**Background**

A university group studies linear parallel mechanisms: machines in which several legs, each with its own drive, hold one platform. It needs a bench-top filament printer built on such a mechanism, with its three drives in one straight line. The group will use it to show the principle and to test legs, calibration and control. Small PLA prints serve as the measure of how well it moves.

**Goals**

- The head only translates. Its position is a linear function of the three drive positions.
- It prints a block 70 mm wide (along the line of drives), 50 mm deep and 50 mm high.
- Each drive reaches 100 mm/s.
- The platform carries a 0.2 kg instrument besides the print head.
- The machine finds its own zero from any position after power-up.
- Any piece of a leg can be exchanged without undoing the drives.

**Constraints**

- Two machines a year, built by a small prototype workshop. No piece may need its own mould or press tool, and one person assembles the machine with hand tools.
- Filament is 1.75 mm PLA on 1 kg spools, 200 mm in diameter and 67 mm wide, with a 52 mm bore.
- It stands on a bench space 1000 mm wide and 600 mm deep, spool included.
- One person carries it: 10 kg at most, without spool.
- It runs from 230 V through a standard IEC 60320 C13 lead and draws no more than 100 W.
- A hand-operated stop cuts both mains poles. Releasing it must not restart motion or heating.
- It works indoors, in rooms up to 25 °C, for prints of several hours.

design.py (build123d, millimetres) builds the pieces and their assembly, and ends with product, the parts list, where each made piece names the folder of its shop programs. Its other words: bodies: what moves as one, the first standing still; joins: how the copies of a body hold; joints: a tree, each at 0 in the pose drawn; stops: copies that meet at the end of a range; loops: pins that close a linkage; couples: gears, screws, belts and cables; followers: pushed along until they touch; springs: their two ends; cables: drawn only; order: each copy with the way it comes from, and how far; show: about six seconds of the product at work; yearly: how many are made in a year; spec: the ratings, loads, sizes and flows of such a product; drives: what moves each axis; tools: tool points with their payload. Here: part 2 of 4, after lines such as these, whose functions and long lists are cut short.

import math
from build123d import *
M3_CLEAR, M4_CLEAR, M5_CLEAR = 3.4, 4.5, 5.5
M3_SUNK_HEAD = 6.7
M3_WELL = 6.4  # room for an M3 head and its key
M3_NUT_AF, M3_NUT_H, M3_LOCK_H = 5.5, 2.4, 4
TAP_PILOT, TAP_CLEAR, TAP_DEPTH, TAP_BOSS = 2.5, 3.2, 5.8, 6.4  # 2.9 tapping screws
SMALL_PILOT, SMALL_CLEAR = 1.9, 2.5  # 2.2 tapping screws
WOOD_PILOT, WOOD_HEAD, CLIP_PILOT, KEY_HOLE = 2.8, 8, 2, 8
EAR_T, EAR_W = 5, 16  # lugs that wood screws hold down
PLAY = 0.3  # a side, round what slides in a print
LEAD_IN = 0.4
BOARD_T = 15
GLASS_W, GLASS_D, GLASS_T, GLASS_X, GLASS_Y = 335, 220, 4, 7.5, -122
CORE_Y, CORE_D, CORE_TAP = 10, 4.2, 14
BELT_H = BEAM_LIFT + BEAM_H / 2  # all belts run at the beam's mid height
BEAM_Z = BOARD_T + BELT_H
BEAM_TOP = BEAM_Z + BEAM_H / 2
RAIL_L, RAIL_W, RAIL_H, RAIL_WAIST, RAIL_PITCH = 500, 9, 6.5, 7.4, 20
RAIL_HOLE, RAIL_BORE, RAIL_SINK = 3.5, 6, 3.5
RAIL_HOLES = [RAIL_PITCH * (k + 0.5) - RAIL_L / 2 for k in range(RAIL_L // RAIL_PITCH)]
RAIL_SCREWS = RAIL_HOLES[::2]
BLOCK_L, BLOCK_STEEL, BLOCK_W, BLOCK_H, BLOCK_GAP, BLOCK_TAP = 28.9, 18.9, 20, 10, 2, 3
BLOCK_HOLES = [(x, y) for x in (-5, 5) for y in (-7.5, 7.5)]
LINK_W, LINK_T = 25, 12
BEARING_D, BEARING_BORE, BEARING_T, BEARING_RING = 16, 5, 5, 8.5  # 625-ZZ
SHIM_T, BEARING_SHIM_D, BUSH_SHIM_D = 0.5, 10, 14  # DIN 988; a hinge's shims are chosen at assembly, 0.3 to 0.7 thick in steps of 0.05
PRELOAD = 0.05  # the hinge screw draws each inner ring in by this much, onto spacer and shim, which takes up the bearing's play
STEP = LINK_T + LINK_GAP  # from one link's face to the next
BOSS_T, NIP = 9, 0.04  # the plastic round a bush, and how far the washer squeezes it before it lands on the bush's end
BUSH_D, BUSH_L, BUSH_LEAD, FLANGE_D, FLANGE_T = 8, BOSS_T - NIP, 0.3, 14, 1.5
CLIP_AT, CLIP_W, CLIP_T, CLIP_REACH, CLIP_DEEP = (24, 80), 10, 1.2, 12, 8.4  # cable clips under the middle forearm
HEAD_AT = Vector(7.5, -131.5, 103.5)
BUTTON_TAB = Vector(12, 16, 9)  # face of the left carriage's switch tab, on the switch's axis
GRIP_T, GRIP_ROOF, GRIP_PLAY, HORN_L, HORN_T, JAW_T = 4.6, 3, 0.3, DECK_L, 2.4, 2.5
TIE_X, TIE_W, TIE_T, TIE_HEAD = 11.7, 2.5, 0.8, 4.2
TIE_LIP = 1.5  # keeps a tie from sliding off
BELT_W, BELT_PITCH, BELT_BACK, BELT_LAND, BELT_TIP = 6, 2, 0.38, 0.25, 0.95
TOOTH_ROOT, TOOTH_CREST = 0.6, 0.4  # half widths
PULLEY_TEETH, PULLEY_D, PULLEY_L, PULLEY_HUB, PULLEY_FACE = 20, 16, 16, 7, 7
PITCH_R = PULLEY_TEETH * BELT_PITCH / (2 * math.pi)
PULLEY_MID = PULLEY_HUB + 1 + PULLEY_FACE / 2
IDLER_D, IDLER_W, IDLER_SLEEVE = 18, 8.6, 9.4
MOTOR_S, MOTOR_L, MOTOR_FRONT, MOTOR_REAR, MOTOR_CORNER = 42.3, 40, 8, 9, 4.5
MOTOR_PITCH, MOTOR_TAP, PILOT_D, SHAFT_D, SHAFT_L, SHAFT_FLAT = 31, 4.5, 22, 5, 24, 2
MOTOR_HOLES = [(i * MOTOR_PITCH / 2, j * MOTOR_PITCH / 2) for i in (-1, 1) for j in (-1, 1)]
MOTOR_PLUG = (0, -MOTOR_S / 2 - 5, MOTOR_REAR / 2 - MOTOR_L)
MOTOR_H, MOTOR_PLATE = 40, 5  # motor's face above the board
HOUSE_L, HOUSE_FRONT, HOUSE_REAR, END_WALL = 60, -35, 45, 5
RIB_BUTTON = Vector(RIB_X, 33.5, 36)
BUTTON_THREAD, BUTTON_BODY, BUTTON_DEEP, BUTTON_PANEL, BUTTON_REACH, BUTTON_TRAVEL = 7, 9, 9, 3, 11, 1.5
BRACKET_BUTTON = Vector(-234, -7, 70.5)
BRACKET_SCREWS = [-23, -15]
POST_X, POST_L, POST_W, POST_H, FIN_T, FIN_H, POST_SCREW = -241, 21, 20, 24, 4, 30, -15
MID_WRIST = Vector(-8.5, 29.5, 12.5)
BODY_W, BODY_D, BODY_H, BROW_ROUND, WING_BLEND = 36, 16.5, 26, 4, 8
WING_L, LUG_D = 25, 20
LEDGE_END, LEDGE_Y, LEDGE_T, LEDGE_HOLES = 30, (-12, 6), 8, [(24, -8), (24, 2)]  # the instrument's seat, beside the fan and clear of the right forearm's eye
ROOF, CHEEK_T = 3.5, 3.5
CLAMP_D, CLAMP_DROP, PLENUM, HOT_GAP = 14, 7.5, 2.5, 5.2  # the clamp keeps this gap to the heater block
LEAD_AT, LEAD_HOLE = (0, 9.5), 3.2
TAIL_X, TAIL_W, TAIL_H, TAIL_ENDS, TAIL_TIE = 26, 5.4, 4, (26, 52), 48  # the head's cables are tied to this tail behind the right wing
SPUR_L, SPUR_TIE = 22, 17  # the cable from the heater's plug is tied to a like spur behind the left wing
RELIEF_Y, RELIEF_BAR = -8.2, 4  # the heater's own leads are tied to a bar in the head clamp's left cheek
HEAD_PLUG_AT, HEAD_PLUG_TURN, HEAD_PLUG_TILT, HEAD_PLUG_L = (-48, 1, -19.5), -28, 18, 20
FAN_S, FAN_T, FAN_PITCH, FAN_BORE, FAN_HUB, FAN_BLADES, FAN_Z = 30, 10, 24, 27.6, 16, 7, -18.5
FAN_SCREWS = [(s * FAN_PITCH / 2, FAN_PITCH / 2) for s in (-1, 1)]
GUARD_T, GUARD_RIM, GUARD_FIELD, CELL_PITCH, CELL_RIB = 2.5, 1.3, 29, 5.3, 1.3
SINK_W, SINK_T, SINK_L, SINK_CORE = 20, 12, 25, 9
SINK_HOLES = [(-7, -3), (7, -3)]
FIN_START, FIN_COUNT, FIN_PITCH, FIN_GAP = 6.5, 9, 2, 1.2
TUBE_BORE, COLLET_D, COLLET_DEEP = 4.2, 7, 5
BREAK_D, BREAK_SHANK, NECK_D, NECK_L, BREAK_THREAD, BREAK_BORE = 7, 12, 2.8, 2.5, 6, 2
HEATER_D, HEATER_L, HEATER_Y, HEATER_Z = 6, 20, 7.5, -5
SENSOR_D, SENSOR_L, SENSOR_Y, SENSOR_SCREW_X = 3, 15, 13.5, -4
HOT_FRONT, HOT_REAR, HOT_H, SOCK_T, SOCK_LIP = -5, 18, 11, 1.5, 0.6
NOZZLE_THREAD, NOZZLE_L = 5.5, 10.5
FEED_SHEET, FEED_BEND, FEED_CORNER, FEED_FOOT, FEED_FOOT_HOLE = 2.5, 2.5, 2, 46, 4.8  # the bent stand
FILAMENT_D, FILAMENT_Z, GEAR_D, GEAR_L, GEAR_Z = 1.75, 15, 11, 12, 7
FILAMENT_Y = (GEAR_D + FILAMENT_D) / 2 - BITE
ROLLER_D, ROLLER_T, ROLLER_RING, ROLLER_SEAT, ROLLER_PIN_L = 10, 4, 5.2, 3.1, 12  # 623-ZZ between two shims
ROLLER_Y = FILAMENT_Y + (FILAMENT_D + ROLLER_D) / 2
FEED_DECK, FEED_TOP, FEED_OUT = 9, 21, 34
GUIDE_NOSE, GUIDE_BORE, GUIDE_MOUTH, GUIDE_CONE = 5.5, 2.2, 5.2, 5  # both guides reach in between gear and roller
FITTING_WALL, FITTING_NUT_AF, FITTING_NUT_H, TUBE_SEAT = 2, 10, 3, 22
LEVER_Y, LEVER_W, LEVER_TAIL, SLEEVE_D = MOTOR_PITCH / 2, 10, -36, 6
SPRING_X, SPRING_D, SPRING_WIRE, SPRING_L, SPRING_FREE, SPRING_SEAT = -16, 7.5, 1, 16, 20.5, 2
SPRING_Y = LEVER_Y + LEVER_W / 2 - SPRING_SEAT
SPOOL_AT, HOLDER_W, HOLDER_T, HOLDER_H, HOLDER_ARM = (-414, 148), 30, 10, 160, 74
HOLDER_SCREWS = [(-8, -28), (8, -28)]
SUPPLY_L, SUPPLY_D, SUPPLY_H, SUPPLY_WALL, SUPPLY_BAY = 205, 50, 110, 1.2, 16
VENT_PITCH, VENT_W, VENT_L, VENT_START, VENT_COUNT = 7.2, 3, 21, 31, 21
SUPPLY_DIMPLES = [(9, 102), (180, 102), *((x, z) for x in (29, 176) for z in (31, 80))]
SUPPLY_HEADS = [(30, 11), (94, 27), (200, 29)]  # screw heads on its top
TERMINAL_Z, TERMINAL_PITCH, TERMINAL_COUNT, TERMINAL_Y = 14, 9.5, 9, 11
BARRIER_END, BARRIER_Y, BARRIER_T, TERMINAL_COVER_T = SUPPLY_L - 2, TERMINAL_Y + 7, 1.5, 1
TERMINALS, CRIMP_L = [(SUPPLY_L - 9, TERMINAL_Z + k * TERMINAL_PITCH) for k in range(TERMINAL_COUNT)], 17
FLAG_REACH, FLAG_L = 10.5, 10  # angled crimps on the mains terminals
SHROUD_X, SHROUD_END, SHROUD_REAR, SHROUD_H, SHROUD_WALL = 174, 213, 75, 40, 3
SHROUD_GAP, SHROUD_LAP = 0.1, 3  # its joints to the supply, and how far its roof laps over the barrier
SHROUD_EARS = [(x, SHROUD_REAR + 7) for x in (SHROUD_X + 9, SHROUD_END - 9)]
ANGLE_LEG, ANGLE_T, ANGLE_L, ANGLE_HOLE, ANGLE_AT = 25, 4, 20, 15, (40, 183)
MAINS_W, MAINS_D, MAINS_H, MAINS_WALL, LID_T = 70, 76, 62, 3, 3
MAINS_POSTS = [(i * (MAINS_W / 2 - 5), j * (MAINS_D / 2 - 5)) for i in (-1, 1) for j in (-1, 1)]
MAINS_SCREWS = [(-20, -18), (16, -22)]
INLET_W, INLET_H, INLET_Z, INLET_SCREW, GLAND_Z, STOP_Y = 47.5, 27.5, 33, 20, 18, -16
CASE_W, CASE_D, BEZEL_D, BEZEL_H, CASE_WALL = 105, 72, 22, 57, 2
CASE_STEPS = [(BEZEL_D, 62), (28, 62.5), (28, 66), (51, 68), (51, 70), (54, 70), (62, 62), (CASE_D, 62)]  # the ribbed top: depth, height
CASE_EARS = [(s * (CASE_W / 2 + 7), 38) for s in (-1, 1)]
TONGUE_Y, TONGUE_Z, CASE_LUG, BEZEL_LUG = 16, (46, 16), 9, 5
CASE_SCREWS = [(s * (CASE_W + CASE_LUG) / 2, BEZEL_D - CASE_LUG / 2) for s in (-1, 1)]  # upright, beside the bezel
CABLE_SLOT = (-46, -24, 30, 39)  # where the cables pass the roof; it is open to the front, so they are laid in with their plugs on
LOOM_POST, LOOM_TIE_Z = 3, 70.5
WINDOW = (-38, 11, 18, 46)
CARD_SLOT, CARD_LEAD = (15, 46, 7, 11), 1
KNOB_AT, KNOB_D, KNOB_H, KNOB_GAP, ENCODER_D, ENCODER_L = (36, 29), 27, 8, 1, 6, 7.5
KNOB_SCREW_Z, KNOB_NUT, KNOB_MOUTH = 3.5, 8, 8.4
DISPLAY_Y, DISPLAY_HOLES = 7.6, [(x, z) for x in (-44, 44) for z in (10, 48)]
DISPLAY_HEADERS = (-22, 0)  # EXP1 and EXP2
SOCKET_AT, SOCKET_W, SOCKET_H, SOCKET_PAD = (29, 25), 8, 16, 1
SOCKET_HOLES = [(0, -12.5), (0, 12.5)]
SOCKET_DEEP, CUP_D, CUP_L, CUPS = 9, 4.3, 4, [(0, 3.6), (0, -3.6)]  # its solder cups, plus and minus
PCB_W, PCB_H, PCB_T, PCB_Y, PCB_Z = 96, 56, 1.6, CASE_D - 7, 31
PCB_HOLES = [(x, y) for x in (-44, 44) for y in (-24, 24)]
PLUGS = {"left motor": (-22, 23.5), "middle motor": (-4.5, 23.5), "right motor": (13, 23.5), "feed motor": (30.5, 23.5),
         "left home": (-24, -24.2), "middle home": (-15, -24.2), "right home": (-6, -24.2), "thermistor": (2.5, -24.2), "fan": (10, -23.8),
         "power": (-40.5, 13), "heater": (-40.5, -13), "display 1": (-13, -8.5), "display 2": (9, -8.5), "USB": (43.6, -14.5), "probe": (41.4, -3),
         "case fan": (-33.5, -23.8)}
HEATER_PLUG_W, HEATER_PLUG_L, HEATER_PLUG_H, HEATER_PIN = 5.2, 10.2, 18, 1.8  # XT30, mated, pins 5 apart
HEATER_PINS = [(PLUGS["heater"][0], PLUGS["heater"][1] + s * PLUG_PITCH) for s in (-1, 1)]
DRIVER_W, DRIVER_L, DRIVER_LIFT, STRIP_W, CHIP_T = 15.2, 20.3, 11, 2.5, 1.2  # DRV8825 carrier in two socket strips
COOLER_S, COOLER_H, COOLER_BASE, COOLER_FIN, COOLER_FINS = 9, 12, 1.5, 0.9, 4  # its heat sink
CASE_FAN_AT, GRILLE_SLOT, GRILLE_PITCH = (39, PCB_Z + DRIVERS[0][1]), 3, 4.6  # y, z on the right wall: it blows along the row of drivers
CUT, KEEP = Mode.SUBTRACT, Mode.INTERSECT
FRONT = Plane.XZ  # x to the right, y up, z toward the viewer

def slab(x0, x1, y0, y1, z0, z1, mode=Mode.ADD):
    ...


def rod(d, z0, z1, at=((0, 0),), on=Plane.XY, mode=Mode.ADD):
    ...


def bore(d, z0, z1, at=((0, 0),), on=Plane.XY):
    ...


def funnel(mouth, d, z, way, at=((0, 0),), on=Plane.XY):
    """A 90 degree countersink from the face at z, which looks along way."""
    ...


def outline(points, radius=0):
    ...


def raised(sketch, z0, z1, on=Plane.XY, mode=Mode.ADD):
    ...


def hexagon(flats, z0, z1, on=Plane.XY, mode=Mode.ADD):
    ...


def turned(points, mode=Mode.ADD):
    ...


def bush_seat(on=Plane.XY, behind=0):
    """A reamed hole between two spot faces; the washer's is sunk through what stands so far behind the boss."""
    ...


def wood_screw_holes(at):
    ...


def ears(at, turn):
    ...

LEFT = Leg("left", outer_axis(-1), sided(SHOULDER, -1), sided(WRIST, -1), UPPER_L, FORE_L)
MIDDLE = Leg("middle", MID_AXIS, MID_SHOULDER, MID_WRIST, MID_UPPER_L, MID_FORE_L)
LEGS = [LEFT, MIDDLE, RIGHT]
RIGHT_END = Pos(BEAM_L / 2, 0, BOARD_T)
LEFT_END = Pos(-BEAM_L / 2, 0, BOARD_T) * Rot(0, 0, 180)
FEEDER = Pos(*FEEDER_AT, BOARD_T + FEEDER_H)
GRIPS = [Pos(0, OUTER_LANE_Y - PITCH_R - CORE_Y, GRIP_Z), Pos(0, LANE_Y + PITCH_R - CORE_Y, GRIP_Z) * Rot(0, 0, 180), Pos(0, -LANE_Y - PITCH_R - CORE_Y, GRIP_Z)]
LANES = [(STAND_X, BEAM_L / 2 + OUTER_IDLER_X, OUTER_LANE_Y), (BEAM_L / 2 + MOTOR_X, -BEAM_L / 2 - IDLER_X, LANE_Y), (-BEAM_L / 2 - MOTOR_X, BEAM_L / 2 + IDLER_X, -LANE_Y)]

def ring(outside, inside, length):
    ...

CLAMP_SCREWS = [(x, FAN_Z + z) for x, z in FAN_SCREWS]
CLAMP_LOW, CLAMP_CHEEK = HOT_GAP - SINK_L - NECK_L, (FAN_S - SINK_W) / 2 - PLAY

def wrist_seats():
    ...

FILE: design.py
def make_platform():
    top, inner, back = BODY_H / 2, BODY_W / 2 - CHEEK_T, SINK_T / 2
    left, middle, right = wrist_seats()
    with BuildSketch() as flank:
        add(outline([(-CLAMP_D, -CLAMP_DROP), (0, -top), (BODY_D, -top), (BODY_D, top), (7, top), (-CLAMP_D, ROOF)]))
        fillet(flank.vertices().group_by(Axis.X)[0].sort_by(Axis.Y)[-1], BROW_ROUND)
    with BuildPart() as trough:
        raised(outline([(-CLAMP_D - 3, ROOF - 3), (4 - CLAMP_D, ROOF), (6, ROOF), (14, top + 4), (-CLAMP_D - 3, top + 4)], 2), -inner, inner, Plane.YZ)
        fillet(trough.edges().filter_by(Plane.YZ), 1.5)
    with BuildPart() as platform:
        raised(flank.sketch, -BODY_W / 2, BODY_W / 2, Plane.YZ)
        for side, wing in ((1, left), (-1, right)):
            rod(BODY_H, -BOSS_T, 0, on=wing)
            raised(outline([(0, -top), (side * WING_L, -top), (side * WING_L, top), (0, top)]), -BOSS_T, 0, wing)
        fillet([edge for edge in platform.edges().filter_by(Axis.Z) if edge.length > top], WING_BLEND)
        rod(LUG_D, -BOSS_T, 0, on=middle)  # the middle wrist's lug
        reach = MID_WRIST.Y - BODY_D + 2
        raised(outline([(0, -LUG_D / 2), (reach, -LUG_D / 2), (reach, LUG_D / 2), (0, LUG_D / 2)]), -BOSS_T, 0, middle)
        add(trough.part, mode=CUT)
        slab(TAIL_X - TAIL_W / 2, TAIL_X + TAIL_W / 2, *TAIL_ENDS, -top, TAIL_H - top)
        slab(BODY_W / 2 - 1, LEDGE_END, *LEDGE_Y, -top, LEDGE_T - top)
        bore(M3_CLEAR, -top, LEDGE_T - top, LEDGE_HOLES)  # the instrument brings its own screws and nuts
        spur = [(0, 0), (-SPUR_L, 0), (-SPUR_L, TAIL_H + TIE_LIP), (TIE_LIP - SPUR_L, TAIL_H + TIE_LIP), (TIE_LIP - SPUR_L, TAIL_H), (0, TAIL_H)]
        raised(outline([(x, y - top) for x, y in spur]), -BOSS_T, TAIL_W - BOSS_T, left)
        for seat in (left, middle, right):
            bush_seat(seat, BODY_H if seat is middle else 0)
        bore(LINK_W + 2, 0, 2 * STEP, on=middle)  # room for the middle forearm's eye
        # Room for the head clamp and the heat sink, which is screwed to its back wall; the cooling air leaves under that wall
        slab(-FAN_S / 2 - PLAY, FAN_S / 2 + PLAY, -CLAMP_D, back, -top, 0, CUT)
        slab(2 - SINK_W / 2, SINK_W / 2 - 2, back, BODY_D + 1, -top, -FIN_START - 0.5, CUT)
        bore(COLLET_D + 2 * PLAY, 0, top)
        bore(4, -back - 8.5, -back, CLAMP_SCREWS + SINK_HOLES, FRONT)  # M3 heat-set inserts
        bore(LEAD_HOLE, -top, top, [LEAD_AT])  # the fan's leads go down it, and out under the lug
    return platform.part


def make_head_clamp():
    """Lies round the heat sink and carries the fan; its skirt gathers the air onto the fins and shields the nozzle from it."""
    floor, half, low = FAN_Z - FAN_S / 2, SINK_W / 2 + PLAY, 1 - SINK_L
    with BuildPart() as clamp:
        slab(-FAN_S / 2, FAN_S / 2, -CLAMP_D, SINK_T / 2, CLAMP_LOW, -0.1)
        slab(-FAN_S / 2, FAN_S / 2, -CLAMP_D, HOT_FRONT - HOT_GAP, floor, FAN_Z)
        # A shallow funnel gathers the fan's air into the window before the fins; room for the heat sink and its screws' heads
        funnel(FAN_BORE, FAN_BORE - 2 * PLENUM, CLAMP_D, 1, [(0, FAN_Z)], FRONT)
        raised(outline([(-half, low), (half, low), (half, -FIN_START - 4), (half - 4, -FIN_START), (4 - half, -FIN_START), (-half, -FIN_START - 4)]), 0, CLAMP_D, FRONT, CUT)
        slab(-half, half, -SINK_T / 2 - PLAY, SINK_T, floor, 0, CUT)
        slab(-half, half, -SINK_T / 2 - 3.5, 0, -FIN_START - 4, 0, CUT)
        bore(M3_CLEAR, -SINK_T, CLAMP_D, CLAMP_SCREWS, FRONT)
        (x0, z), (x1, _) = CLAMP_SCREWS
        slab(x0, x1, -SINK_T / 2 - 3.5, SINK_T, z - M3_CLEAR / 2, z + M3_CLEAR / 2, CUT)
        slab(-4.5, 4.5, -CLAMP_D, 2.5 - CLAMP_D, -1.6, 0, CUT)  # slot over the fan
        bar = CLAMP_LOW + RELIEF_BAR
        slab(-FAN_S / 2, -half, RELIEF_Y - TIE_W / 2 - PLAY, RELIEF_Y + TIE_W / 2 + PLAY, bar, bar + TIE_T + 2 * PLAY, CUT)  # for the tie round the heater's leads
    return clamp.part


def make_fan_guard():
    rise = CELL_PITCH * math.sqrt(3) / 2
    with BuildPart() as guard:
        with BuildSketch():
            RectangleRounded(FAN_S, FAN_S, 2.5)
        extrude(amount=GUARD_T)
        with BuildSketch(mode=Mode.PRIVATE) as cells:
            with Locations(*[((i + j % 2 / 2) * CELL_PITCH, j * rise) for i in range(-3, 4) for j in range(-3, 4)]):
                RegularPolygon((CELL_PITCH - CELL_RIB) / 2, 6, major_radius=False, rotation=30)
            Rectangle(FAN_S - 2 * GUARD_RIM, FAN_S - 2 * GUARD_RIM, mode=KEEP)
            Circle(GUARD_FIELD / 2, mode=KEEP)
            with GridLocations(FAN_PITCH, FAN_PITCH, 2, 2):
                Circle(M3_WELL / 2, mode=CUT)
        extrude([cell for cell in cells.faces() if cell.area > 2], amount=GUARD_T, mode=CUT)
        with GridLocations(FAN_PITCH, FAN_PITCH, 2, 2):  # 30 mm fan: holes on 24
            Hole(TAP_CLEAR / 2)
    return guard.part


# ======== Feeder
def make_feeder_body():
    half, wall = MOTOR_S / 2, SPRING_Y + SPRING_L - SPRING_SEAT
    guide, path = LEVER_Y - LEVER_W / 2 - 0.8, [(FILAMENT_Y, FILAMENT_Z)]
    with BuildPart() as body:
        raised(outline([(-half - 1, -half), (half, -half), (half, -2), (FEED_OUT, -2), (FEED_OUT, half), (SPRING_X + 6, wall + 6), (-half - 1, wall + 6)]), FEED_SHEET, FEED_DECK)
        slab(-half - 1, -GUIDE_NOSE, 1, guide, FEED_DECK, FEED_TOP)
        slab(GUIDE_NOSE, FEED_OUT, 1, guide, FEED_DECK, FEED_TOP)
        slab(half + 2, FEED_OUT, -2, 14, FEED_DECK, FEED_TOP)
        slab(-half - 1, SPRING_X + 6, wall, wall + 6, FEED_DECK, FEED_TOP)
        bore(GEAR_D + 1.2, 0, FEED_TOP)
        bore(M3_CLEAR, 0, FEED_DECK, MOTOR_HOLES)
        funnel(M3_SUNK_HEAD, M3_CLEAR, FEED_DECK, 1, MOTOR_HOLES[:-1])
        bore(GUIDE_BORE, -FEED_OUT, FEED_OUT, path, Plane.YZ)
        with Locations(*[Plane.YZ.location * Pos(*path[0], x + GUIDE_CONE / 2) for x in (-half - 1, GUIDE_NOSE)]):
            Cone(GUIDE_MOUTH / 2, GUIDE_BORE / 2, GUIDE_CONE, mode=CUT)
        # The tube runs through its fitting to a seat behind the guide; the fitting's M6 nut drops into a slot
        bore(TUBE_BORE, TUBE_SEAT, FEED_OUT, path, Plane.YZ)
        nut, flat = FEED_OUT - FITTING_WALL, (FITTING_NUT_AF + PLAY) / 2
        bore(6 + PLAY, nut - FITTING_NUT_H - 1, FEED_OUT, path, Plane.YZ)
        slab(nut - FITTING_NUT_H - PLAY, nut, FILAMENT_Y - flat, FILAMENT_Y + flat, FEED_DECK, FEED_TOP, CUT)
        bore(SPRING_D + 2 * PLAY, -wall - SPRING_SEAT, -wall, [(SPRING_X, FILAMENT_Z)], FRONT)
    return body.part


def make_feeder_lever():
    """The roller's pin goes in from below, where the body's deck shuts it in."""
    low, high, pivot, roller = FEED_DECK + PLAY, FEED_TOP - PLAY, [MOTOR_HOLES[-1]], [(0, ROLLER_Y)]
    gap, seat = ROLLER_T / 2 + SHIM_T + 0.2, low + ROLLER_PIN_L + PLAY
    with BuildPart() as lever:
        with BuildSketch(Plane.XY.offset(low)):
            with Locations(((LEVER_TAIL + LEVER_Y) / 2, LEVER_Y)):
                SlotCenterToCenter(LEVER_Y - LEVER_TAIL, LEVER_W)
        extrude(amount=high - low)
        rod(8.4, low, seat + 1.5, roller)
        bore(ROLLER_D + 1, FILAMENT_Z - gap, FILAMENT_Z + gap, roller)
        bore(ROLLER_SEAT, low, seat, roller)
        bore(2, seat, seat + 1.5, roller)  # to push the pin out
        bore(SLEEVE_D + PLAY, low, high, pivot)
        bore(SPRING_D + 2 * PLAY, -SPRING_Y - SPRING_SEAT, -SPRING_Y, [(SPRING_X, FILAMENT_Z)], FRONT)
    return lever.part


def make_feeder_spring():
    return ring(SPRING_D, SPRING_D - 2 * SPRING_WIRE, SPRING_L)


def make_spool_holder():
    post, top, end = -HOLDER_T, HOLDER_H, HOLDER_ARM
    side = [(post - 26, 0), (end - 14, 0), (end - 14, EAR_T), (8, EAR_T), (0, EAR_T + 8), (0, top - 18), (end + 4, top - HOLDER_T), (end + 4, top + 5), (end, top + 5),
            (end, top), (0, top), (0, top + 12), (post, top + 12), (post, EAR_T + 8), (post - 8, EAR_T), (post - 26, EAR_T)]
    with BuildPart() as holder:
        raised(outline(side, 1), -HOLDER_W / 2, HOLDER_W / 2, Plane.YZ)
        wood_screw_holes(HOLDER_SCREWS)
    return holder.part


# ======== Supply mounting and mains box
def make_supply_bracket():
    with BuildPart() as angle:
        raised(outline([(0, 0), (ANGLE_LEG, 0), (ANGLE_LEG, ANGLE_T), (ANGLE_T, ANGLE_T), (ANGLE_T, ANGLE_LEG), (0, ANGLE_LEG)]), -ANGLE_L / 2, ANGLE_L / 2, Plane.YZ)
        bore(M4_CLEAR, 0, ANGLE_T, [(0, ANGLE_HOLE)])
        funnel(WOOD_HEAD, M4_CLEAR, ANGLE_T, 1, [(0, ANGLE_HOLE)])
        bore(M4_CLEAR, -ANGLE_T, 0, [(0, ANGLE_HOLE)], FRONT)
    return angle.part


SHROUD_GLAND = Plane((SHROUD_X, (SUPPLY_D + SHROUD_REAR - SHROUD_WALL) / 2, 20), (0, 0, 1), (-1, 0, 0))


def make_terminal_shroud():
    """Closes the supply's three mains terminals in, and holds the mains cable by a gland.
    Its roof butts against the terminal block's end, and laps over the barrier between earth and the 12 V terminals."""
    gap, wall = SHROUD_GAP, SHROUD_WALL
    end, back, bay, cover = SUPPLY_L + gap, SUPPLY_D + gap, SUPPLY_L - SUPPLY_BAY + gap, BARRIER_Y + TERMINAL_COVER_T + gap
    rim = [(end, 0), (SHROUD_END, 0), (SHROUD_END, SHROUD_REAR), (SHROUD_X, SHROUD_REAR), (SHROUD_X, back)]
    barrier = TERMINALS[2][1] + (TERMINAL_PITCH + BARRIER_T) / 2
    with BuildPart() as shroud:
        raised(outline([*rim, (bay, back), (bay, cover), (BARRIER_END, cover), (BARRIER_END, SUPPLY_WALL + gap), (end, SUPPLY_WALL + gap)]), 0, SHROUD_H)
        slab(BARRIER_END - SHROUD_LAP, BARRIER_END, TERMINAL_Y - 0.5 + gap, BARRIER_Y - gap, barrier + gap, SHROUD_H)
        ears(SHROUD_EARS, (-90, -90))
        slab(SHROUD_X + wall, SHROUD_END - wall, wall, SHROUD_REAR - wall, 0, SHROUD_H - wall, CUT)
        slab(BARRIER_END, end, 0, wall, 0, SUPPLY_WALL + PLAY, CUT)  # clears the case's floor
        bore(12 + PLAY, -wall, 0, on=SHROUD_GLAND)
    return shroud.part


INLET = Plane((0, MAINS_D / 2, INLET_Z), (-1, 0, 0), (0, 1, 0))
INLET_HOLES = [(0, -INLET_SCREW), (0, INLET_SCREW)]
GLAND = Plane((MAINS_W / 2, -2, GLAND_Z), (0, 1, 0), (1, 0, 0))


def make_mains_box():
    with BuildPart() as box:
        with BuildSketch():
            RectangleRounded(MAINS_W, MAINS_D, 5)
        extrude(amount=MAINS_H)
        with BuildSketch(Plane.XY.offset(EAR_T)):
            Rectangle(MAINS_W - 2 * MAINS_WALL, MAINS_D - 2 * MAINS_WALL)
            with Locations(*MAINS_POSTS):
                Circle(4, mode=CUT)
        extrude(amount=MAINS_H, mode=CUT)
        bore(TAP_PILOT, MAINS_H - 11, MAINS_H, MAINS_POSTS)
        with BuildSketch(INLET):  # IEC 60320 C14 inlet with switch and fuse
            Rectangle(INLET_W, INLET_H)
        extrude(amount=-MAINS_WALL, mode=CUT)
        bore(M3_CLEAR, -MAINS_WALL, 0, INLET_HOLES, INLET)
        bore(12 + PLAY, -MAINS_WALL, 0, on=GLAND)
        wood_screw_holes(MAINS_SCREWS)
    return box.part


def make_mains_lid():
    with BuildPart() as lid:
        with BuildSketch():
            RectangleRounded(MAINS_W, MAINS_D, 5)
        extrude(amount=LID_T)
        chamfer(lid.edges().group_by(Axis.Z)[-1], 1)
        bore(TAP_CLEAR, 0, LID_T, MAINS_POSTS)
        bore(16 + PLAY, 0, LID_T, [(0, STOP_Y)])
    return lid.part


# ======== Controller
PCB = FRONT.location * Pos(0, PCB_Z, -PCB_Y)
SOCKET = Plane((-CASE_W / 2 - SOCKET_PAD, *SOCKET_AT), (0, -1, 0), (-1, 0, 0))
GRILLE = Plane((CASE_W / 2, *CASE_FAN_AT), (0, 0, 1), (1, 0, 0))


def make_controller_case():
    half, inside = CASE_W / 2, CASE_W / 2 - CASE_WALL
    posts = [(x, PCB_Z + y) for x, y in PCB_HOLES]
    with BuildPart() as case:
        raised(outline([(BEZEL_D, 0), *CASE_STEPS, (CASE_D, 0)]), -half, half, Plane.YZ)
        ears(CASE_EARS, (0, 180))
        slab(-inside, inside, 0, CASE_D - CASE_WALL, CASE_WALL, CASE_STEPS[0][1] - CASE_WALL, CUT)
        rod(TAP_BOSS, CASE_WALL - CASE_D, -PCB_Y, posts, FRONT)
        bore(SMALL_PILOT, -PCB_Y - TAP_DEPTH, -PCB_Y, posts, FRONT)
        for s, z in zip((-1, 1), TONGUE_Z):  # tongues that locate the bezel, and lugs for its screws
            raised(outline([(s * (inside - 2), TONGUE_Y), (s * (inside - 1), TONGUE_Y), (s * inside, TONGUE_Y + 2), (s * inside, BEZEL_D + 7), (s * (inside - 2), BEZEL_D + 4)]), z - 5, z + 5)
            slab(s * half, s * (half + CASE_LUG), BEZEL_D, BEZEL_D + CASE_LUG, 0, CASE_LUG)
            slab(s * (half + PLAY), s * (half + CASE_LUG), BEZEL_D - CASE_LUG, BEZEL_D, 0, CASE_LUG)
        bore(TAP_PILOT, 0, CASE_LUG, CASE_SCREWS)
        x0, x1, _, y1 = CABLE_SLOT
        slab(x0, x1, BEZEL_D, y1, BEZEL_H, 2 * BEZEL_H, CUT)
        slab(x0, x1, y1, y1 + LOOM_POST, CASE_STEPS[0][1], LOOM_TIE_Z + 3)  # the cables are tied to this post
        pad = SOCKET_PAD + 2 * CASE_WALL
        with BuildSketch(SOCKET):  # XT60 panel socket: two screws 25 apart
            Rectangle(12, 32)
        extrude(amount=-pad)
        with BuildSketch(SOCKET):
            Rectangle(SOCKET_W + PLAY, SOCKET_H + PLAY)
        extrude(amount=-pad, mode=CUT)
        bore(SMALL_PILOT, -pad, 0, SOCKET_HOLES, SOCKET)
        with BuildSketch(FRONT.offset(-CASE_D)):  # air leaves low at the back
            with Locations((0, 9)):
                with GridLocations(6, 1, 12, 1):
                    SlotOverall(10, 2.5, rotation=90)
        extrude(amount=CASE_WALL, mode=CUT)
        with BuildSketch(GRILLE):  # the inlet of a 30 mm fan: holes on 24
            with GridLocations(GRILLE_PITCH, 1, 6, 1):
                Rectangle(GRILLE_SLOT, FAN_S)
            Circle(FAN_BORE / 2, mode=KEEP)
            with Locations(*FAN_SCREWS):
                Circle(M3_CLEAR / 2)
        extrude(amount=-CASE_WALL, mode=CUT)
        with BuildSketch(Plane.YZ.offset(-half)):  # the outlet at the far end of the drivers' row
            with Locations((PCB_Y - 15, CASE_FAN_AT[1])):
                with GridLocations(1, GRILLE_PITCH, 1, 7):
                    SlotOverall(22, GRILLE_SLOT)
        extrude(amount=CASE_WALL, mode=CUT)
        with BuildSketch(Plane.YZ.offset(half)):  # a window for the USB and probe plugs
            with Locations((PCB_Y - 4, PCB_Z + (PLUGS["USB"][1] + PLUGS["probe"][1]) / 2 - 1)):
                RectangleRounded(11, 24, 2)
        extrude(amount=-CASE_WALL, mode=CUT)
    return case.part


def make_display_bezel():
    half, inside, (x0, x1, z0, z1) = CASE_W / 2, CASE_W / 2 - CASE_WALL, WINDOW
    with BuildPart() as bezel:
        raised(outline([(0, 0), (0, BEZEL_H - 1), (1, BEZEL_H), (BEZEL_D, BEZEL_H + 2), (BEZEL_D, 0)]), -half, half, Plane.YZ)
        slab(-inside - 0.1, inside + 0.1, CASE_WALL, BEZEL_D, CASE_WALL, BEZEL_H - CASE_WALL, CUT)
        rod(TAP_BOSS, -DISPLAY_Y, -CASE_WALL, DISPLAY_HOLES, FRONT)
        bore(SMALL_PILOT, -DISPLAY_Y, TAP_DEPTH - DISPLAY_Y, DISPLAY_HOLES, FRONT)
        slab(x0 - PLAY, x1 + PLAY, 0, CASE_WALL, z0 - PLAY, z1 + PLAY, CUT)
        bore(ENCODER_D + 2, -CASE_WALL, 0, [KNOB_AT], FRONT)
        slab(*CARD_SLOT, BEZEL_H - 2 * CASE_WALL, 2 * BEZEL_H, CUT)  # SD card
        chamfer(bezel.faces().sort_by(Axis.Z)[-1].inner_wires()[0].edges(), CARD_LEAD)
        for s in (-1, 1):
            slab(s * half, s * (half + CASE_LUG), BEZEL_D - CASE_LUG, BEZEL_D, CASE_LUG, CASE_LUG + BEZEL_LUG)
        bore(TAP_CLEAR, CASE_LUG, CASE_LUG + BEZEL_LUG, CASE_SCREWS)
    return bezel.part


def make_knob():
    """It sits on the shaft's end; when it is pushed, its mouth passes over the encoder's bush."""
    deep = ENCODER_L - KNOB_GAP
    with BuildPart() as knob:
        rod(KNOB_D, 0, KNOB_H)
        chamfer(knob.edges().group_by(Axis.Z)[-1], 1.5)
        bore(ENCODER_D + 0.2, 0, deep)  # EC11 shaft: 6 mm with a flat at 4.5
        # A set screw in a captive nut bears on the flat
        bore(M3_CLEAR, -KNOB_D, 0, [(0, KNOB_SCREW_Z)], FRONT)
        slab(-(M3_NUT_AF + PLAY) / 2, (M3_NUT_AF + PLAY) / 2, KNOB_NUT - M3_NUT_H - PLAY, KNOB_NUT, 0, KNOB_SCREW_Z + 3.3, CUT)
        funnel(KNOB_MOUTH, ENCODER_D - 1, 0, -1)
    return knob.part


def make_controller_board():
    with BuildPart() as board:
        slab(-PCB_W / 2, PCB_W / 2, -PCB_H / 2, PCB_H / 2, 0, PCB_T)
        bore(SMALL_CLEAR, 0, PCB_T, PCB_HOLES)
        bore(HEATER_PIN, 0, PCB_T, HEATER_PINS)
    return board.part


# ======== Bought parts
def shank(d, length):
    return [(0, -length), (0.38 * d, -length), (d / 2, 0.12 * d - length)]


def button_screw(d, length):  # ISO 7380
    rim, high = 0.95 * d, 0.55 * d
    with BuildPart() as screw:
        with BuildSketch(FRONT):
            with BuildLine():
                Polyline((0.38 * d, high), (0, high), *shank(d, length), (d / 2, 0), (rim, 0), (rim, 0.15 * high))
                ThreePointArc((rim, 0.15 * high), (0.7 * d, 0.66 * high), (0.38 * d, high))
            make_face()
        revolve()
        hexagon(0.6 * d, 0.3 * high, high, mode=CUT)
    return screw.part


def cap_screw(d, length):  # ISO 4762
    rim = 0.75 * d + 0.5
    with BuildPart() as screw:
        turned([*shank(d, length), (d / 2, 0), (rim, 0), (rim, 0.9 * d), (rim - 0.08 * d, d), (0, d)])
        hexagon(0.8 * d, 0.45 * d, d, mode=CUT)
    return screw.part


def sunk_screw():  # ISO 10642, M3 x 12
    with BuildPart() as screw:
        turned([*shank(3, 12), (1.5, 1.5 - M3_SUNK_HEAD / 2), (M3_SUNK_HEAD / 2, 0), (0, 0)])
        hexagon(2, -1.1, 0, mode=CUT)
    return screw.part


def cross_recess(top, span):
    slab(-span / 2, span / 2, -0.4, 0.4, top - 1.4, top, CUT)
    slab(-0.4, 0.4, -span / 2, span / 2, top - 1.4, top, CUT)

def tapping_screw(length, d=2.9):  # pan head
    rim, high = 0.95 * d, 0.83 * d
    with BuildPart() as screw:
        turned([(0, -length), (0.1 * d, -length), (d / 2, 0.8 * d - length), (d / 2, 0), (rim, 0), (rim, 0.48 * d), (0.62 * d, high), (0, high)])
        cross_recess(high, d)
    return screw.part


def make_wood_screw():  # 4 x 16, countersunk
    with BuildPart() as screw:
        turned([(0, -16), (0.15, -16), (2, -11.2), (2, -2), (WOOD_HEAD / 2, 0), (0, 0)])
        cross_recess(0, 4)
    return screw.part


def set_screw(length):  # ISO 4026, M3
    with BuildPart() as screw:
        turned([*shank(3, length), (1.5, 0), (0, 0)])
        hexagon(1.5, -1.2, 0, mode=CUT)
    return screw.part


def hex_nut(d, flats, high, collar=0):
    with BuildPart() as nut:
        hexagon(flats, 0, high)
        turned([(0, 0), (flats / 2, 0), (0.6 * flats, 0.5), (0.6 * flats, high - 0.5), (flats / 2, high), (0, high)], KEEP)
        if collar:
            turned([(0, high), (0.47 * flats, high), (0.4 * flats, high + collar), (0, high + collar)])
        bore(d, 0, high + collar)
    return nut.part


def make_slot_nut():
    with BuildPart() as nut:
        raised(outline([(-5, 0), (-5, -1.8), (-3.7, -3.1), (3.7, -3.1), (5, -1.8), (5, 0), (2.9, 0), (2.9, 1.3), (-2.9, 1.3), (-2.9, 0)]), -2.9, 2.9, Plane.YZ)
        bore(3, -3.1, 1.3)
    return nut.part


def dowel(d, length):  # ISO 2338
    with BuildPart() as pin:
        rod(d, 0, length)
        chamfer(pin.edges().filter_by(GeomType.CIRCLE), d / 10)
    return pin.part


def outer_ring(d, inner, width):
    """With its balls and the two shields, which lie a little below the faces."""
    with BuildPart() as race:
        rod(d, 0, width)
        chamfer(race.edges().filter_by(GeomType.CIRCLE), 0.3)
        bore(inner + 0.04, 0, width)
        for z in (0, width - 0.3):
            bore(0.85 * d, z, z + 0.3)
    return race.part


def rail_bar(length, play, mode):
    w, n = RAIL_W / 2 + play, RAIL_WAIST / 2 + play
    half = [(w, 0), (w, 2.9), (n, 3.8), (n, 4.4), (w, 5.2), (w, RAIL_H - 0.3 + play), (w - 0.3, RAIL_H + play)]
    raised(outline(half + [(-y, z) for y, z in half[::-1]]), -length / 2, length / 2, Plane.YZ, mode)


def make_rail():
    with BuildPart() as rail:
        rail_bar(RAIL_L, 0, Mode.ADD)
        with Locations(*[(x, 0, RAIL_H) for x in RAIL_HOLES]):
            CounterBoreHole(RAIL_HOLE / 2, RAIL_BORE / 2, RAIL_SINK)
    return rail.part


def make_guide_block():
    with BuildPart() as block:
        slab(-BLOCK_STEEL / 2, BLOCK_STEEL / 2, -BLOCK_W / 2, BLOCK_W / 2, BLOCK_GAP, BLOCK_H)
        slab(1 - BLOCK_L / 2, BLOCK_L / 2 - 1, PLAY - BLOCK_W / 2, BLOCK_W / 2 - PLAY, BLOCK_GAP, BLOCK_H - LEAD_IN)
        rail_bar(BLOCK_L, 0.03, CUT)
        bore(3, BLOCK_H - BLOCK_TAP, BLOCK_H, BLOCK_HOLES)
    return block.part


def make_block_wipers():
    with BuildPart() as wipers:
        for end in (-1, 1):
            slab(end * (BLOCK_L / 2 - 1), end * BLOCK_L / 2, PLAY - BLOCK_W / 2, BLOCK_W / 2 - PLAY, BLOCK_GAP, BLOCK_H - LEAD_IN)
            rod(2.4, end * BLOCK_L / 2, end * (BLOCK_L / 2 + 0.6), [(-6.5, 7.5), (6.5, 7.5)], Plane.YZ)  # screw heads
        rail_bar(BLOCK_L, 0.1, CUT)
    return wipers.part


def motor_slice(z0, z1):
    a, b = MOTOR_S / 2, MOTOR_S / 2 - MOTOR_CORNER
    raised(outline([(a, b), (b, a), (-b, a), (-a, b), (-a, -b), (-b, -a), (b, -a), (a, -b)]), z0, z1)


def make_motor_caps():
    with BuildPart() as caps:
        motor_slice(-MOTOR_FRONT, 0)
        motor_slice(-MOTOR_L, MOTOR_REAR - MOTOR_L)
        rod(PILOT_D, 0, 2)
        slab(-8, 8, MOTOR_PLUG[1], 0, MOTOR_PLUG[2] - 3, MOTOR_PLUG[2] + 3)  # JST PH socket
        bore(SHAFT_D + 0.1, 1 - MOTOR_FRONT, 2)
        bore(3, -MOTOR_TAP, 0, MOTOR_HOLES)
        bore(5.6, -MOTOR_L, 1.2 - MOTOR_L, MOTOR_HOLES)
    return caps.part


def make_motor_stator():
    with BuildPart() as stator:
        motor_slice(MOTOR_REAR - MOTOR_L, -MOTOR_FRONT)
    return stator.part


def make_motor_shaft():
    with BuildPart() as shaft:
        rod(SHAFT_D, 1.2 - MOTOR_FRONT, SHAFT_L)
        chamfer(shaft.edges().group_by(Axis.Z)[-1], 0.3)
        slab(SHAFT_FLAT, SHAFT_D, -SHAFT_D, SHAFT_D, SHAFT_L - 16, SHAFT_L, CUT)
    return shaft.part


def toothed_rim(z0, z1):
    tip, root = PITCH_R - BELT_LAND, PITCH_R - BELT_TIP - 0.05
    groove = outline([(root, -0.4), (tip + 0.1, -0.7), (tip + 0.1, 0.7), (root, 0.4)])
    with BuildSketch(mode=Mode.PRIVATE) as rim:
        Circle(tip)
        with PolarLocations(0, PULLEY_TEETH):
            add(groove, mode=CUT)
    raised(rim.sketch, z0, z1)


def make_pulley():
    with BuildPart() as pulley:
        rod(PULLEY_D, 0, PULLEY_HUB + 1)
        toothed_rim(PULLEY_HUB + 1, PULLEY_L - 1)
        rod(PULLEY_D, PULLEY_L - 1, PULLEY_L)
        bore(SHAFT_D, 0, PULLEY_L)
        bore(3, 0, PULLEY_D, [(0, PULLEY_HUB / 2)], Plane.YZ)
        bore(3, -PULLEY_D, 0, [(0, PULLEY_HUB / 2)], FRONT)
    return pulley.part


def make_idler():
    with BuildPart() as idler:
        toothed_rim(-PULLEY_FACE / 2, PULLEY_FACE / 2)
        for side in (-1, 1):
            rod(IDLER_D, side * PULLEY_FACE / 2, side * IDLER_W / 2)
        bore(7.1, -IDLER_W, IDLER_W)
    return idler.part


def belt(lane, grip_x=None):  # its butted ends are drawn closed, and teeth only on the free belt's straight runs
    """Pulley at the origin, idler along +x."""
    span, back, land, tip = abs(lane[1] - lane[0]), PITCH_R + BELT_BACK, PITCH_R - BELT_LAND, PITCH_R - BELT_TIP
    middles = [(grip_x - lane[0] + 1) % BELT_PITCH + x for x in range(4, int(span) - 5, BELT_PITCH)] if grip_x else []
    teeth = [(0, land), *((x + dx, r) for x in middles for dx, r in ((-TOOTH_ROOT, land), (-TOOTH_CREST, tip), (TOOTH_CREST, tip), (TOOTH_ROOT, land))), (span, land)]
    with BuildPart() as loop:
        sides = []
        for r, points in ((back, [(0, back), (span, back)]), (land, teeth)):
            with BuildLine(mode=Mode.PRIVATE) as side:
                Polyline(*points)
                Polyline(*[(x, -y) for x, y in points])
                CenterArc((0, 0), r, 90, 180)
                CenterArc((span, 0), r, -90, 180)
            sides.append(Wire(side.edges()))
        raised(Face(sides[0], sides[1:]), -BELT_W / 2, BELT_W / 2)
    return loop.part


def cable_tie(deep, wide):
    """Closed round a bundle that runs along x and measures deep in y and wide in z; the head is at +y."""
    y, z = deep / 2, wide / 2
    with BuildPart() as tie:
        slab(-TIE_W / 2, TIE_W / 2, -y - TIE_T, y + TIE_T, -z - TIE_T, z + TIE_T)
        fillet(tie.edges().filter_by(Axis.X), TIE_T)
        slab(-TIE_W, TIE_W, -y, y, -z, z, CUT)
        with BuildSketch(FRONT.offset(-y - TIE_T)):
            RectangleRounded(TIE_HEAD, TIE_HEAD + 0.6, 0.8)
        extrude(amount=-3.2)
    return tie.part


def make_button_body():
    """The panel's front lies on z = 0."""
    rear = -BUTTON_PANEL - BUTTON_DEEP
    with BuildPart() as body:
        rod(BUTTON_BODY, rear, -BUTTON_PANEL)
        rod(BUTTON_THREAD, -BUTTON_PANEL, 5)
        for x in (-2, 2):
            slab(x - 0.25, x + 0.25, -1, 1, rear - 4, rear)
        bore(4.1, -2 - BUTTON_TRAVEL, 5)
    return body.part


def make_button_plunger():
    with BuildPart() as plunger:
        rod(4, -2, BUTTON_REACH)
        rod(6, 5 + BUTTON_TRAVEL, BUTTON_REACH)
        fillet(plunger.edges().group_by(Axis.Z)[-1], 0.8)
    return plunger.part


def make_fan_frame():
    with BuildPart() as frame:
        with BuildSketch():
            RectangleRounded(FAN_S, FAN_S, 2.5)
            Circle(FAN_BORE / 2, mode=CUT)
            with GridLocations(FAN_PITCH, FAN_PITCH, 2, 2):
                Circle(TAP_CLEAR / 2, mode=CUT)
        extrude(amount=FAN_T)
        with BuildSketch():
            Circle(FAN_HUB / 2)
            with PolarLocations((FAN_HUB + FAN_BORE) / 4, 3, 90):
                Rectangle(7, 2.5)
        extrude(amount=1.8)
        rod(3, 0, 7)
    return frame.part


def make_fan_rotor():
    with BuildPart() as rotor:
        rod(FAN_HUB, 2.1, FAN_T - 0.5)
        with PolarLocations(FAN_HUB / 2 + 2, FAN_BLADES):
            with Locations(Location((0, 0, 5.8), (45, 0, 0))):
                Box(6, 7.5, 0.7)
        bore(3.1, 0, 7.2)
    return rotor.part


def make_heat_sink():
    with BuildPart() as sink:
        slab(-SINK_W / 2, SINK_W / 2, -SINK_T / 2, SINK_T / 2, -SINK_L, 0)
        chamfer(sink.edges().filter_by(Axis.Z), LEAD_IN)
        for k in range(FIN_COUNT):
            z = -FIN_START - k * FIN_PITCH
            turned([(SINK_CORE / 2, z), (SINK_W, z), (SINK_W, z - FIN_GAP), (SINK_CORE / 2, z - FIN_GAP)], CUT)
        bore(TUBE_BORE, -SINK_L, 0)
        bore(COLLET_D, -COLLET_DEEP, 0)
        bore(BREAK_D, -SINK_L, BREAK_SHANK - SINK_L)  # M7
        bore(TAP_CLEAR, -SINK_T, SINK_T, SINK_HOLES, FRONT)
    return sink.part


def make_heat_break():
    with BuildPart() as throat:
        rod(BREAK_D, 0, BREAK_SHANK)  # M7
        rod(NECK_D, -NECK_L, 0)
        rod(6, -NECK_L - BREAK_THREAD, -NECK_L)  # M6
        bore(BREAK_BORE, -NECK_L - BREAK_THREAD, BREAK_SHANK)
        funnel(BREAK_BORE + 1, BREAK_BORE, BREAK_SHANK, 1)
    return throat.part


HOT_SCREWS = [(0, HEATER_Y), (SENSOR_SCREW_X, SENSOR_Y)]


def make_heater_block():
    with BuildPart() as block:
        slab(-HEATER_L / 2, HEATER_L / 2, HOT_FRONT, HOT_REAR, -HOT_H, 0)
        bore(6, -HOT_H, 0)  # M6 for heat break and nozzle
        bore(HEATER_D, -HEATER_L, HEATER_L, [(HEATER_Y, HEATER_Z)], Plane.YZ)
        bore(SENSOR_D + 0.1, -HEATER_L, HEATER_L, [(SENSOR_Y, HEATER_Z)], Plane.YZ)
        bore(3, -HOT_H, HEATER_Z, HOT_SCREWS)  # M3
    return block.part


def make_heater_sock():
    half = HEATER_L / 2
    with BuildPart() as sock:
        slab(-half - SOCK_T, half + SOCK_T, HOT_FRONT - SOCK_T, HOT_REAR + SOCK_T, -HOT_H - SOCK_T, 1)
        fillet(sock.edges().filter_by(Axis.Z), SOCK_T)
        slab(-half, half, HOT_FRONT, HOT_REAR, -HOT_H, 0, CUT)
        slab(-half, half, HOT_FRONT + SOCK_LIP, HOT_REAR - SOCK_LIP, 0, 1, CUT)
        slab(-HEATER_L, 0, HEATER_Y - HEATER_D / 2, SENSOR_Y + SENSOR_D, -HOT_H, 1, CUT)  # the leads leave here
        bore(9, -HOT_H - SOCK_T, 0)
    return sock.part


def make_nozzle():
    with BuildPart() as nozzle:
        rod(6, -NOZZLE_THREAD, 0)
        hexagon(7, 2 - NOZZLE_L, -NOZZLE_THREAD)
        turned([(0, -NOZZLE_L), (0.5, -NOZZLE_L), (2, 2 - NOZZLE_L), (0, 2 - NOZZLE_L)])
        bore(BREAK_BORE, 1.8 - NOZZLE_L, 0)
        bore(0.4, -NOZZLE_L, 0)
    return nozzle.part


def make_feed_gear():
    with BuildPart() as gear:
        rod(GEAR_D, 0, GEAR_L)
        with Locations((0, 0, FILAMENT_Z - GEAR_Z)):
            with PolarLocations(GEAR_D / 2, 26):
                Box(0.7, 0.7, 5, rotation=(0, 0, 45), mode=CUT)
        bore(SHAFT_D, 0, GEAR_L)
        bore(3, 0, GEAR_D, [(0, PULLEY_HUB / 2)], Plane.YZ)
    return gear.part


def make_tube_fitting():
    with BuildPart() as fitting:
        rod(6, -5, 0)
        hexagon(10, 0, 4)
        rod(9.8, 4, 14.5)
        rod(8, 14.5, 16.7)
        bore(4.1, -5, 16.7)
    return fitting.part


def make_glass():
    with BuildPart() as glass:
        slab(-GLASS_W / 2, GLASS_W / 2, -GLASS_D / 2, GLASS_D / 2, 0, GLASS_T)
        chamfer(glass.edges().group_by(Axis.Z)[-1], 0.5)
    return glass.part


def make_supply_case():
    wall, bay = SUPPLY_WALL, SUPPLY_L - SUPPLY_BAY
    with BuildPart() as case:
        slab(0, SUPPLY_L, 0, SUPPLY_D, 0, SUPPLY_H)
        fillet(case.edges().filter_by(Axis.X), 2)
        slab(wall, bay - wall, wall, SUPPLY_D - wall, wall, SUPPLY_H - wall, CUT)
        slab(bay, SUPPLY_L, wall, SUPPLY_D, wall, SUPPLY_H - wall, CUT)
        slab(bay, SUPPLY_L, 34, SUPPLY_D, 0, SUPPLY_H, CUT)
        with BuildSketch(FRONT):
            with Locations(*[(VENT_START + k * VENT_PITCH, SUPPLY_H + 2 - VENT_L / 2) for k in range(VENT_COUNT)],
                           *[(VENT_START + k * VENT_PITCH, 2 + VENT_L / 2) for k in range(3, VENT_COUNT - 1)]):
                SlotOverall(VENT_L, VENT_W, rotation=90)
            with Locations(*SUPPLY_DIMPLES):
                Circle(1.5)
        extrude(amount=-2.5, mode=CUT)
        funnel(5, 3, 0, 1, SUPPLY_DIMPLES, FRONT)
        with BuildSketch(Plane.XY.offset(SUPPLY_H)):
            with Locations((23, 15), (36, 15), (168, 17), (181, 17)):
                Rectangle(3, 4)
            with Locations((56, 44), (174, 44)):
                Rectangle(6, 2)
            with Locations((187, 26)):
                SlotOverall(22, VENT_W, rotation=90)
            with Locations((195, 26)):  # the cover's edge
                Rectangle(0.6, 26)
        extrude(amount=-wall, mode=CUT)
        rod(4.5, SUPPLY_H, SUPPLY_H + 0.6, SUPPLY_HEADS)
        with BuildSketch(FRONT.offset(-SUPPLY_D)):  # fan grille
            with Locations((50, 65)):
                with GridLocations(6, 1, 9, 1):
                    Rectangle(VENT_W, 56)
                Circle(28, mode=KEEP)
        extrude(amount=wall, mode=CUT)
        mounts = [(x, ANGLE_HOLE) for x in ANGLE_AT]
        rod(8, -5, 0, mounts, FRONT)
        bore(4, -5, 0, mounts, FRONT)
    return case.part


def make_supply_works():
    """The circuit inside the case, and its row of screw terminals: L, N, earth, three minus, three plus."""
    bay = SUPPLY_L - SUPPLY_BAY
    with BuildPart() as works:
        slab(SUPPLY_WALL, bay - SUPPLY_WALL, 5.5, SUPPLY_D - 4, SUPPLY_WALL, SUPPLY_H - 3)
        slab(bay, BARRIER_END, SUPPLY_WALL, TERMINAL_Y - 0.5, TERMINAL_Z - 5.5, TERMINAL_Z + (TERMINAL_COUNT - 1) * TERMINAL_PITCH + 5.5)
        for k in range(TERMINAL_COUNT + 1):
            z = TERMINAL_Z + (k - 0.5) * TERMINAL_PITCH
            slab(bay, BARRIER_END, SUPPLY_WALL, BARRIER_Y, z - BARRIER_T / 2, z + BARRIER_T / 2)
        bore(3, 0.5 - TERMINAL_Y, 7 - TERMINAL_Y, TERMINALS, FRONT)
    return works.part


def make_terminal_cover():
    with BuildPart() as cover:
        slab(SUPPLY_L - SUPPLY_BAY, BARRIER_END, BARRIER_Y, BARRIER_Y + TERMINAL_COVER_T, TERMINAL_Z - 5.5, TERMINALS[-1][1] + 5.5)
    return cover.part


def make_crimp():
    with BuildPart() as crimp:
        rod(6.4, 0, 1)
        slab(0, CRIMP_L - 6, -2, 2, 0, 1)
        rod(5.5, CRIMP_L - 8, CRIMP_L, [(0, 0.5)], Plane.YZ)
        bore(TAP_CLEAR, 0, 1)
    return crimp.part


def make_mains_crimp():
    with BuildPart() as crimp:
        rod(6.4, 0, 1)
        slab(0, FLAG_REACH, -2, 2, 0, 1)
        rod(5.5, 0, FLAG_L, [(FLAG_REACH, 0)])
        bore(TAP_CLEAR, 0, 1)
    return crimp.part


def cable_clip(d):
    centre = [(0, d / 2 + CLIP_T)]
    with BuildPart() as clip:
        rod(d + 2 * CLIP_T, -CLIP_W / 2, CLIP_W / 2, centre, FRONT)
        slab(0, CLIP_REACH, -CLIP_W / 2, CLIP_W / 2, 0, 2 * CLIP_T)
        rod(CLIP_W, 0, 2 * CLIP_T, [(CLIP_REACH, 0)])
        bore(d, -CLIP_W, CLIP_W, centre, FRONT)
        bore(TAP_CLEAR, 0, 2 * CLIP_T, [(CLIP_REACH, 0)])
    return clip.part


def make_head_plug():
    with BuildPart() as plug:
        slab(-HEAD_PLUG_L, 0, -4, 4, -3.5, 3.5)
        slab(-HEAD_PLUG_L, -HEAD_PLUG_L / 2, -5, 5, -4.5, 4.5)
        slab(-HEAD_PLUG_L + 2, -6, -1.5, 1.5, 0, 6)  # latch
    return plug.part


def make_inlet():
    with BuildPart() as inlet:
        raised(outline([(-26, -15.5), (-8, -15.5), (-4, -25), (4, -25), (8, -15.5), (26, -15.5), (26, 15.5), (8, 15.5), (4, 25), (-4, 25), (-8, 15.5), (-26, 15.5)], 2), 0, 3)
        slab(PLAY - INLET_W / 2, INLET_W / 2 - PLAY, PLAY - INLET_H / 2, INLET_H / 2 - PLAY, -24, 0)
        raised(outline([(-21.5, -8), (-17.5, -12), (-5.5, -12), (-5.5, 12), (-17.5, 12), (-21.5, 8)]), -14, 3, mode=CUT)
        for x, y in ((-11.5, -7), (-11.5, 7), (-15.5, 0)):
            slab(x - 2, x + 2, y - 1, y + 1, -14, -1)
        slab(-3, 4, -12, 12, 3, 3.6)  # fuse drawer
        bore(M3_CLEAR, 0, 3, INLET_HOLES)
        funnel(M3_SUNK_HEAD, 3, 3, 1, INLET_HOLES)
        for x in (-14, 8, 18):  # tabs: earth, neutral, live
            slab(x - 2.4, x + 2.4, -0.4, 0.4, -30, -24)
    return inlet.part


def make_inlet_rocker():
    with BuildPart() as rocker:
        raised(outline([(-9, 3), (9, 3), (9, 4), (0, 4.5), (-9, 7)]), 9, 20, Plane.YZ)
    return rocker.part


def make_gland():
    with BuildPart() as gland:
        turned([(0, -8), (6, -8), (6, 5.5), (8.4, 5.5), (8.4, 16), (6, 22), (0, 22)])
        hexagon(15, 0, 3.5)
        bore(6.5, -8, 22)
    return gland.part


def make_stop_body():
    with BuildPart() as body:
        rod(20, 0, 5)
        rod(16, -28, 0)
        for x in (-4, 4):
            for y in (-4, 4):
                slab(x - 1.4, x + 1.4, y - 0.25, y + 0.25, -33, -28)
        bore(10.1, -8, 5)
    return body.part


def make_stop_head():
    with BuildPart() as head:
        turned([(0, -4), (5, -4), (5, 13), (15, 17), (15, 23), (10, 27), (0, 27)])
    return head.part


def make_display():
    x0, x1, z0, z1 = WINDOW
    x, z = KNOB_AT
    with BuildPart() as display:
        slab(-47.5, 47.5, DISPLAY_Y, DISPLAY_Y + PCB_T, 6, 52)
        slab(x0, x1, 1, DISPLAY_Y, z0, z1)
        slab(x - 6, x + 6, CASE_WALL + 0.5, DISPLAY_Y, z - 6, z + 6)
        rod(ENCODER_D + 1.4, -DISPLAY_Y, 0.5, [KNOB_AT], FRONT)
        bore(ENCODER_D + 0.1, -6.2, 2, [KNOB_AT], FRONT)
        slab(CARD_SLOT[0], 40, DISPLAY_Y, CARD_SLOT[3], 26, 52)
        for header in DISPLAY_HEADERS:
            slab(header - 10, header + 10, DISPLAY_Y, DISPLAY_Y + 10, 18, 27)
        bore(SMALL_CLEAR, -DISPLAY_Y - PCB_T, -DISPLAY_Y, DISPLAY_HOLES, FRONT)
    return display.part


def make_display_screen():
    x0, x1, z0, z1 = WINDOW
    with BuildPart() as screen:
        slab(x0 + 4, x1 - 4, 0.4, 1, z0 + 2, z1 - 1.5)
    return screen.part


def make_encoder_shaft():
    with BuildPart() as shaft:
        rod(ENCODER_D, -6, ENCODER_L)
        slab(-ENCODER_D, ENCODER_D, ENCODER_D / 4, ENCODER_D, KNOB_GAP - 0.3, ENCODER_L, CUT)
    return shaft.part


def make_power_socket():
    with BuildPart() as socket:
        slab(-SOCKET_W / 2, SOCKET_W / 2, -SOCKET_H / 2, SOCKET_H / 2, -SOCKET_DEEP, 0)
        rod(CUP_D, -SOCKET_DEEP - CUP_L, -SOCKET_DEEP, CUPS)
        slab(-SOCKET_W / 2 - 1.5, SOCKET_W / 2 + 1.5, -15.5, 15.5, 0, 2)
        bore(SMALL_CLEAR, 0, 2, SOCKET_HOLES)
        slab(-2.5, 2.5, -6.5, 6.5, -6, 2, CUT)
    return socket.part


def make_power_plug():
    with BuildPart() as plug:
        slab(-5, 5, -10, 10, 2, 17)
        fillet(plug.edges().filter_by(Axis.Y), 1.5)
        slab(-2.53, 2.53, -6.53, 6.53, -6, 2)
        with Locations(Location((0, 20.5, 13.5), (-90, 0, 0))):
            Cone(3.4, 2.4, 21)
    return plug.part


def make_board_plug():
    with BuildPart() as plug:
        slab(-HEATER_PLUG_W / 2, HEATER_PLUG_W / 2, -HEATER_PLUG_L / 2, HEATER_PLUG_L / 2, 0, HEATER_PLUG_H)
        chamfer(plug.edges().filter_by(Axis.Z).group_by(Axis.Y)[-1], 1.5)  # its key
    return plug.part


def make_stepper_driver():
    top = DRIVER_LIFT + PCB_T
    with BuildPart() as driver:
        slab(-DRIVER_W / 2, DRIVER_W / 2, -DRIVER_L / 2, DRIVER_L / 2, 0, top)
        slab(STRIP_W - DRIVER_W / 2, DRIVER_W / 2 - STRIP_W, -DRIVER_L, DRIVER_L, 0, DRIVER_LIFT, CUT)
        slab(-4.85, 4.85, -2.2, 2.2, top, top + CHIP_T)  # HTSSOP-28
        rod(3, top, top + 1, [(-2.5, 7.5)])  # trimmer for the current
    return driver.part


def make_driver_sink():
    pitch = (COOLER_S - COOLER_FIN) / (COOLER_FINS - 1)
    with BuildPart() as sink:
        slab(-COOLER_S / 2, COOLER_S / 2, -COOLER_S / 2, COOLER_S / 2, 0, COOLER_BASE)
        with BuildSketch():
            with GridLocations(1, pitch, 1, COOLER_FINS):
                Rectangle(COOLER_S, COOLER_FIN)
        extrude(amount=COOLER_H)
    return sink.part


# ======== Places of the small parts
FLIP, TO_X, TO_Y = Rot(180, 0, 0), Plane.YZ.location, Rot(-90, 0, 0)
HINGES = [hinge for leg in LEGS for hinge in leg.hinges]
BEARINGS = [hinge * Pos(0, 0, z) for hinge in HINGES for z in (-LINK_T, -BEARING_T)]
INNER_RINGS = [hinge * Pos(0, 0, z) for hinge in HINGES for z in (PRELOAD - LINK_T, -PRELOAD - BEARING_T)]
SPACERS = [hinge * Pos(0, 0, PRELOAD + BEARING_T - LINK_T) for hinge in HINGES]
AXLE_HEADS = [hinge * Pos(0, 0, -PRELOAD) for hinge in HINGES]
BUSHED = [h for h, hinge in enumerate(HINGES) if hinge is not MIDDLE.hinges[0]]
BUSHES = [HINGES[h] * Pos(0, 0, -STEP) for h in BUSHED]
WASHERS = [bush * Pos(0, 0, -BUSH_L) * FLIP for bush in BUSHES]
TIED = BELT_BACK + BELT_TIP + HORN_T  # a belt's end on its horn; the ties' heads face away from the beam
BELT_TIES = [leg.carriage * grip * Pos(x, TIED / 2 - BELT_BACK, 0) * Rot(0, 0, 180 * (leg is not LEFT)) for leg, grip in zip(LEGS, GRIPS) for x in (-TIE_X, TIE_X)]
LOOM_W, LOOM_D = CABLE_SLOT[1] - CABLE_SLOT[0], CABLE_SLOT[3] - CABLE_SLOT[2] + LOOM_POST
MOTORS = [*(Pos(x, y, BOARD_T + MOTOR_H) * FLIP for x, _, y in LANES), FEEDER]
PULLEYS = [motor * Pos(0, 0, MOTOR_H - BELT_H - PULLEY_MID) for motor in MOTORS[:3]]
GEAR = FEEDER * Pos(0, 0, GEAR_Z)
HUB_SCREWS = [*(hub * Pos(0, 0, PULLEY_HUB / 2) * way * Pos(0, 0, tip + 5) for hub in PULLEYS for way, tip in ((TO_X, SHAFT_FLAT), (TO_Y, SHAFT_D / 2)))]
BELTS = [Pos(x, y, BEAM_Z) * turn for (x, _, y), turn in zip(LANES, (Rot(0, 0, 0), Rot(0, 0, 180), Rot(0, 0, 0)))]
FORKS = [Pos(x, y, BEAM_Z) * Rot(0, 0, 180 * (x < 0)) for _, x, y in LANES]
CAPS = [end * Pos(HOUSE_L, 0, 0) * TO_X for end in (RIGHT_END, LEFT_END)]
BRACKET = Pos(BRACKET_BUTTON.X, BRACKET_BUTTON.Y, BEAM_TOP)
POST = Pos(POST_X, CORE_Y, BEAM_TOP)
SLOT_SPOTS = [*((x, CORE_Y) for x in RAIL_SCREWS), (POST_X + POST_SCREW, CORE_Y), *((BRACKET_BUTTON.X + x, -CORE_Y) for x in BRACKET_SCREWS)]
BUTTONS = [Pos(BRACKET_BUTTON) * TO_X, LEFT.carriage * Pos(BUTTON_TAB) * TO_X, RIGHT_END * Pos(RIB_BUTTON) * Rot(0, 0, 180) * TO_X]
HEAD = Pos(HEAD_AT)
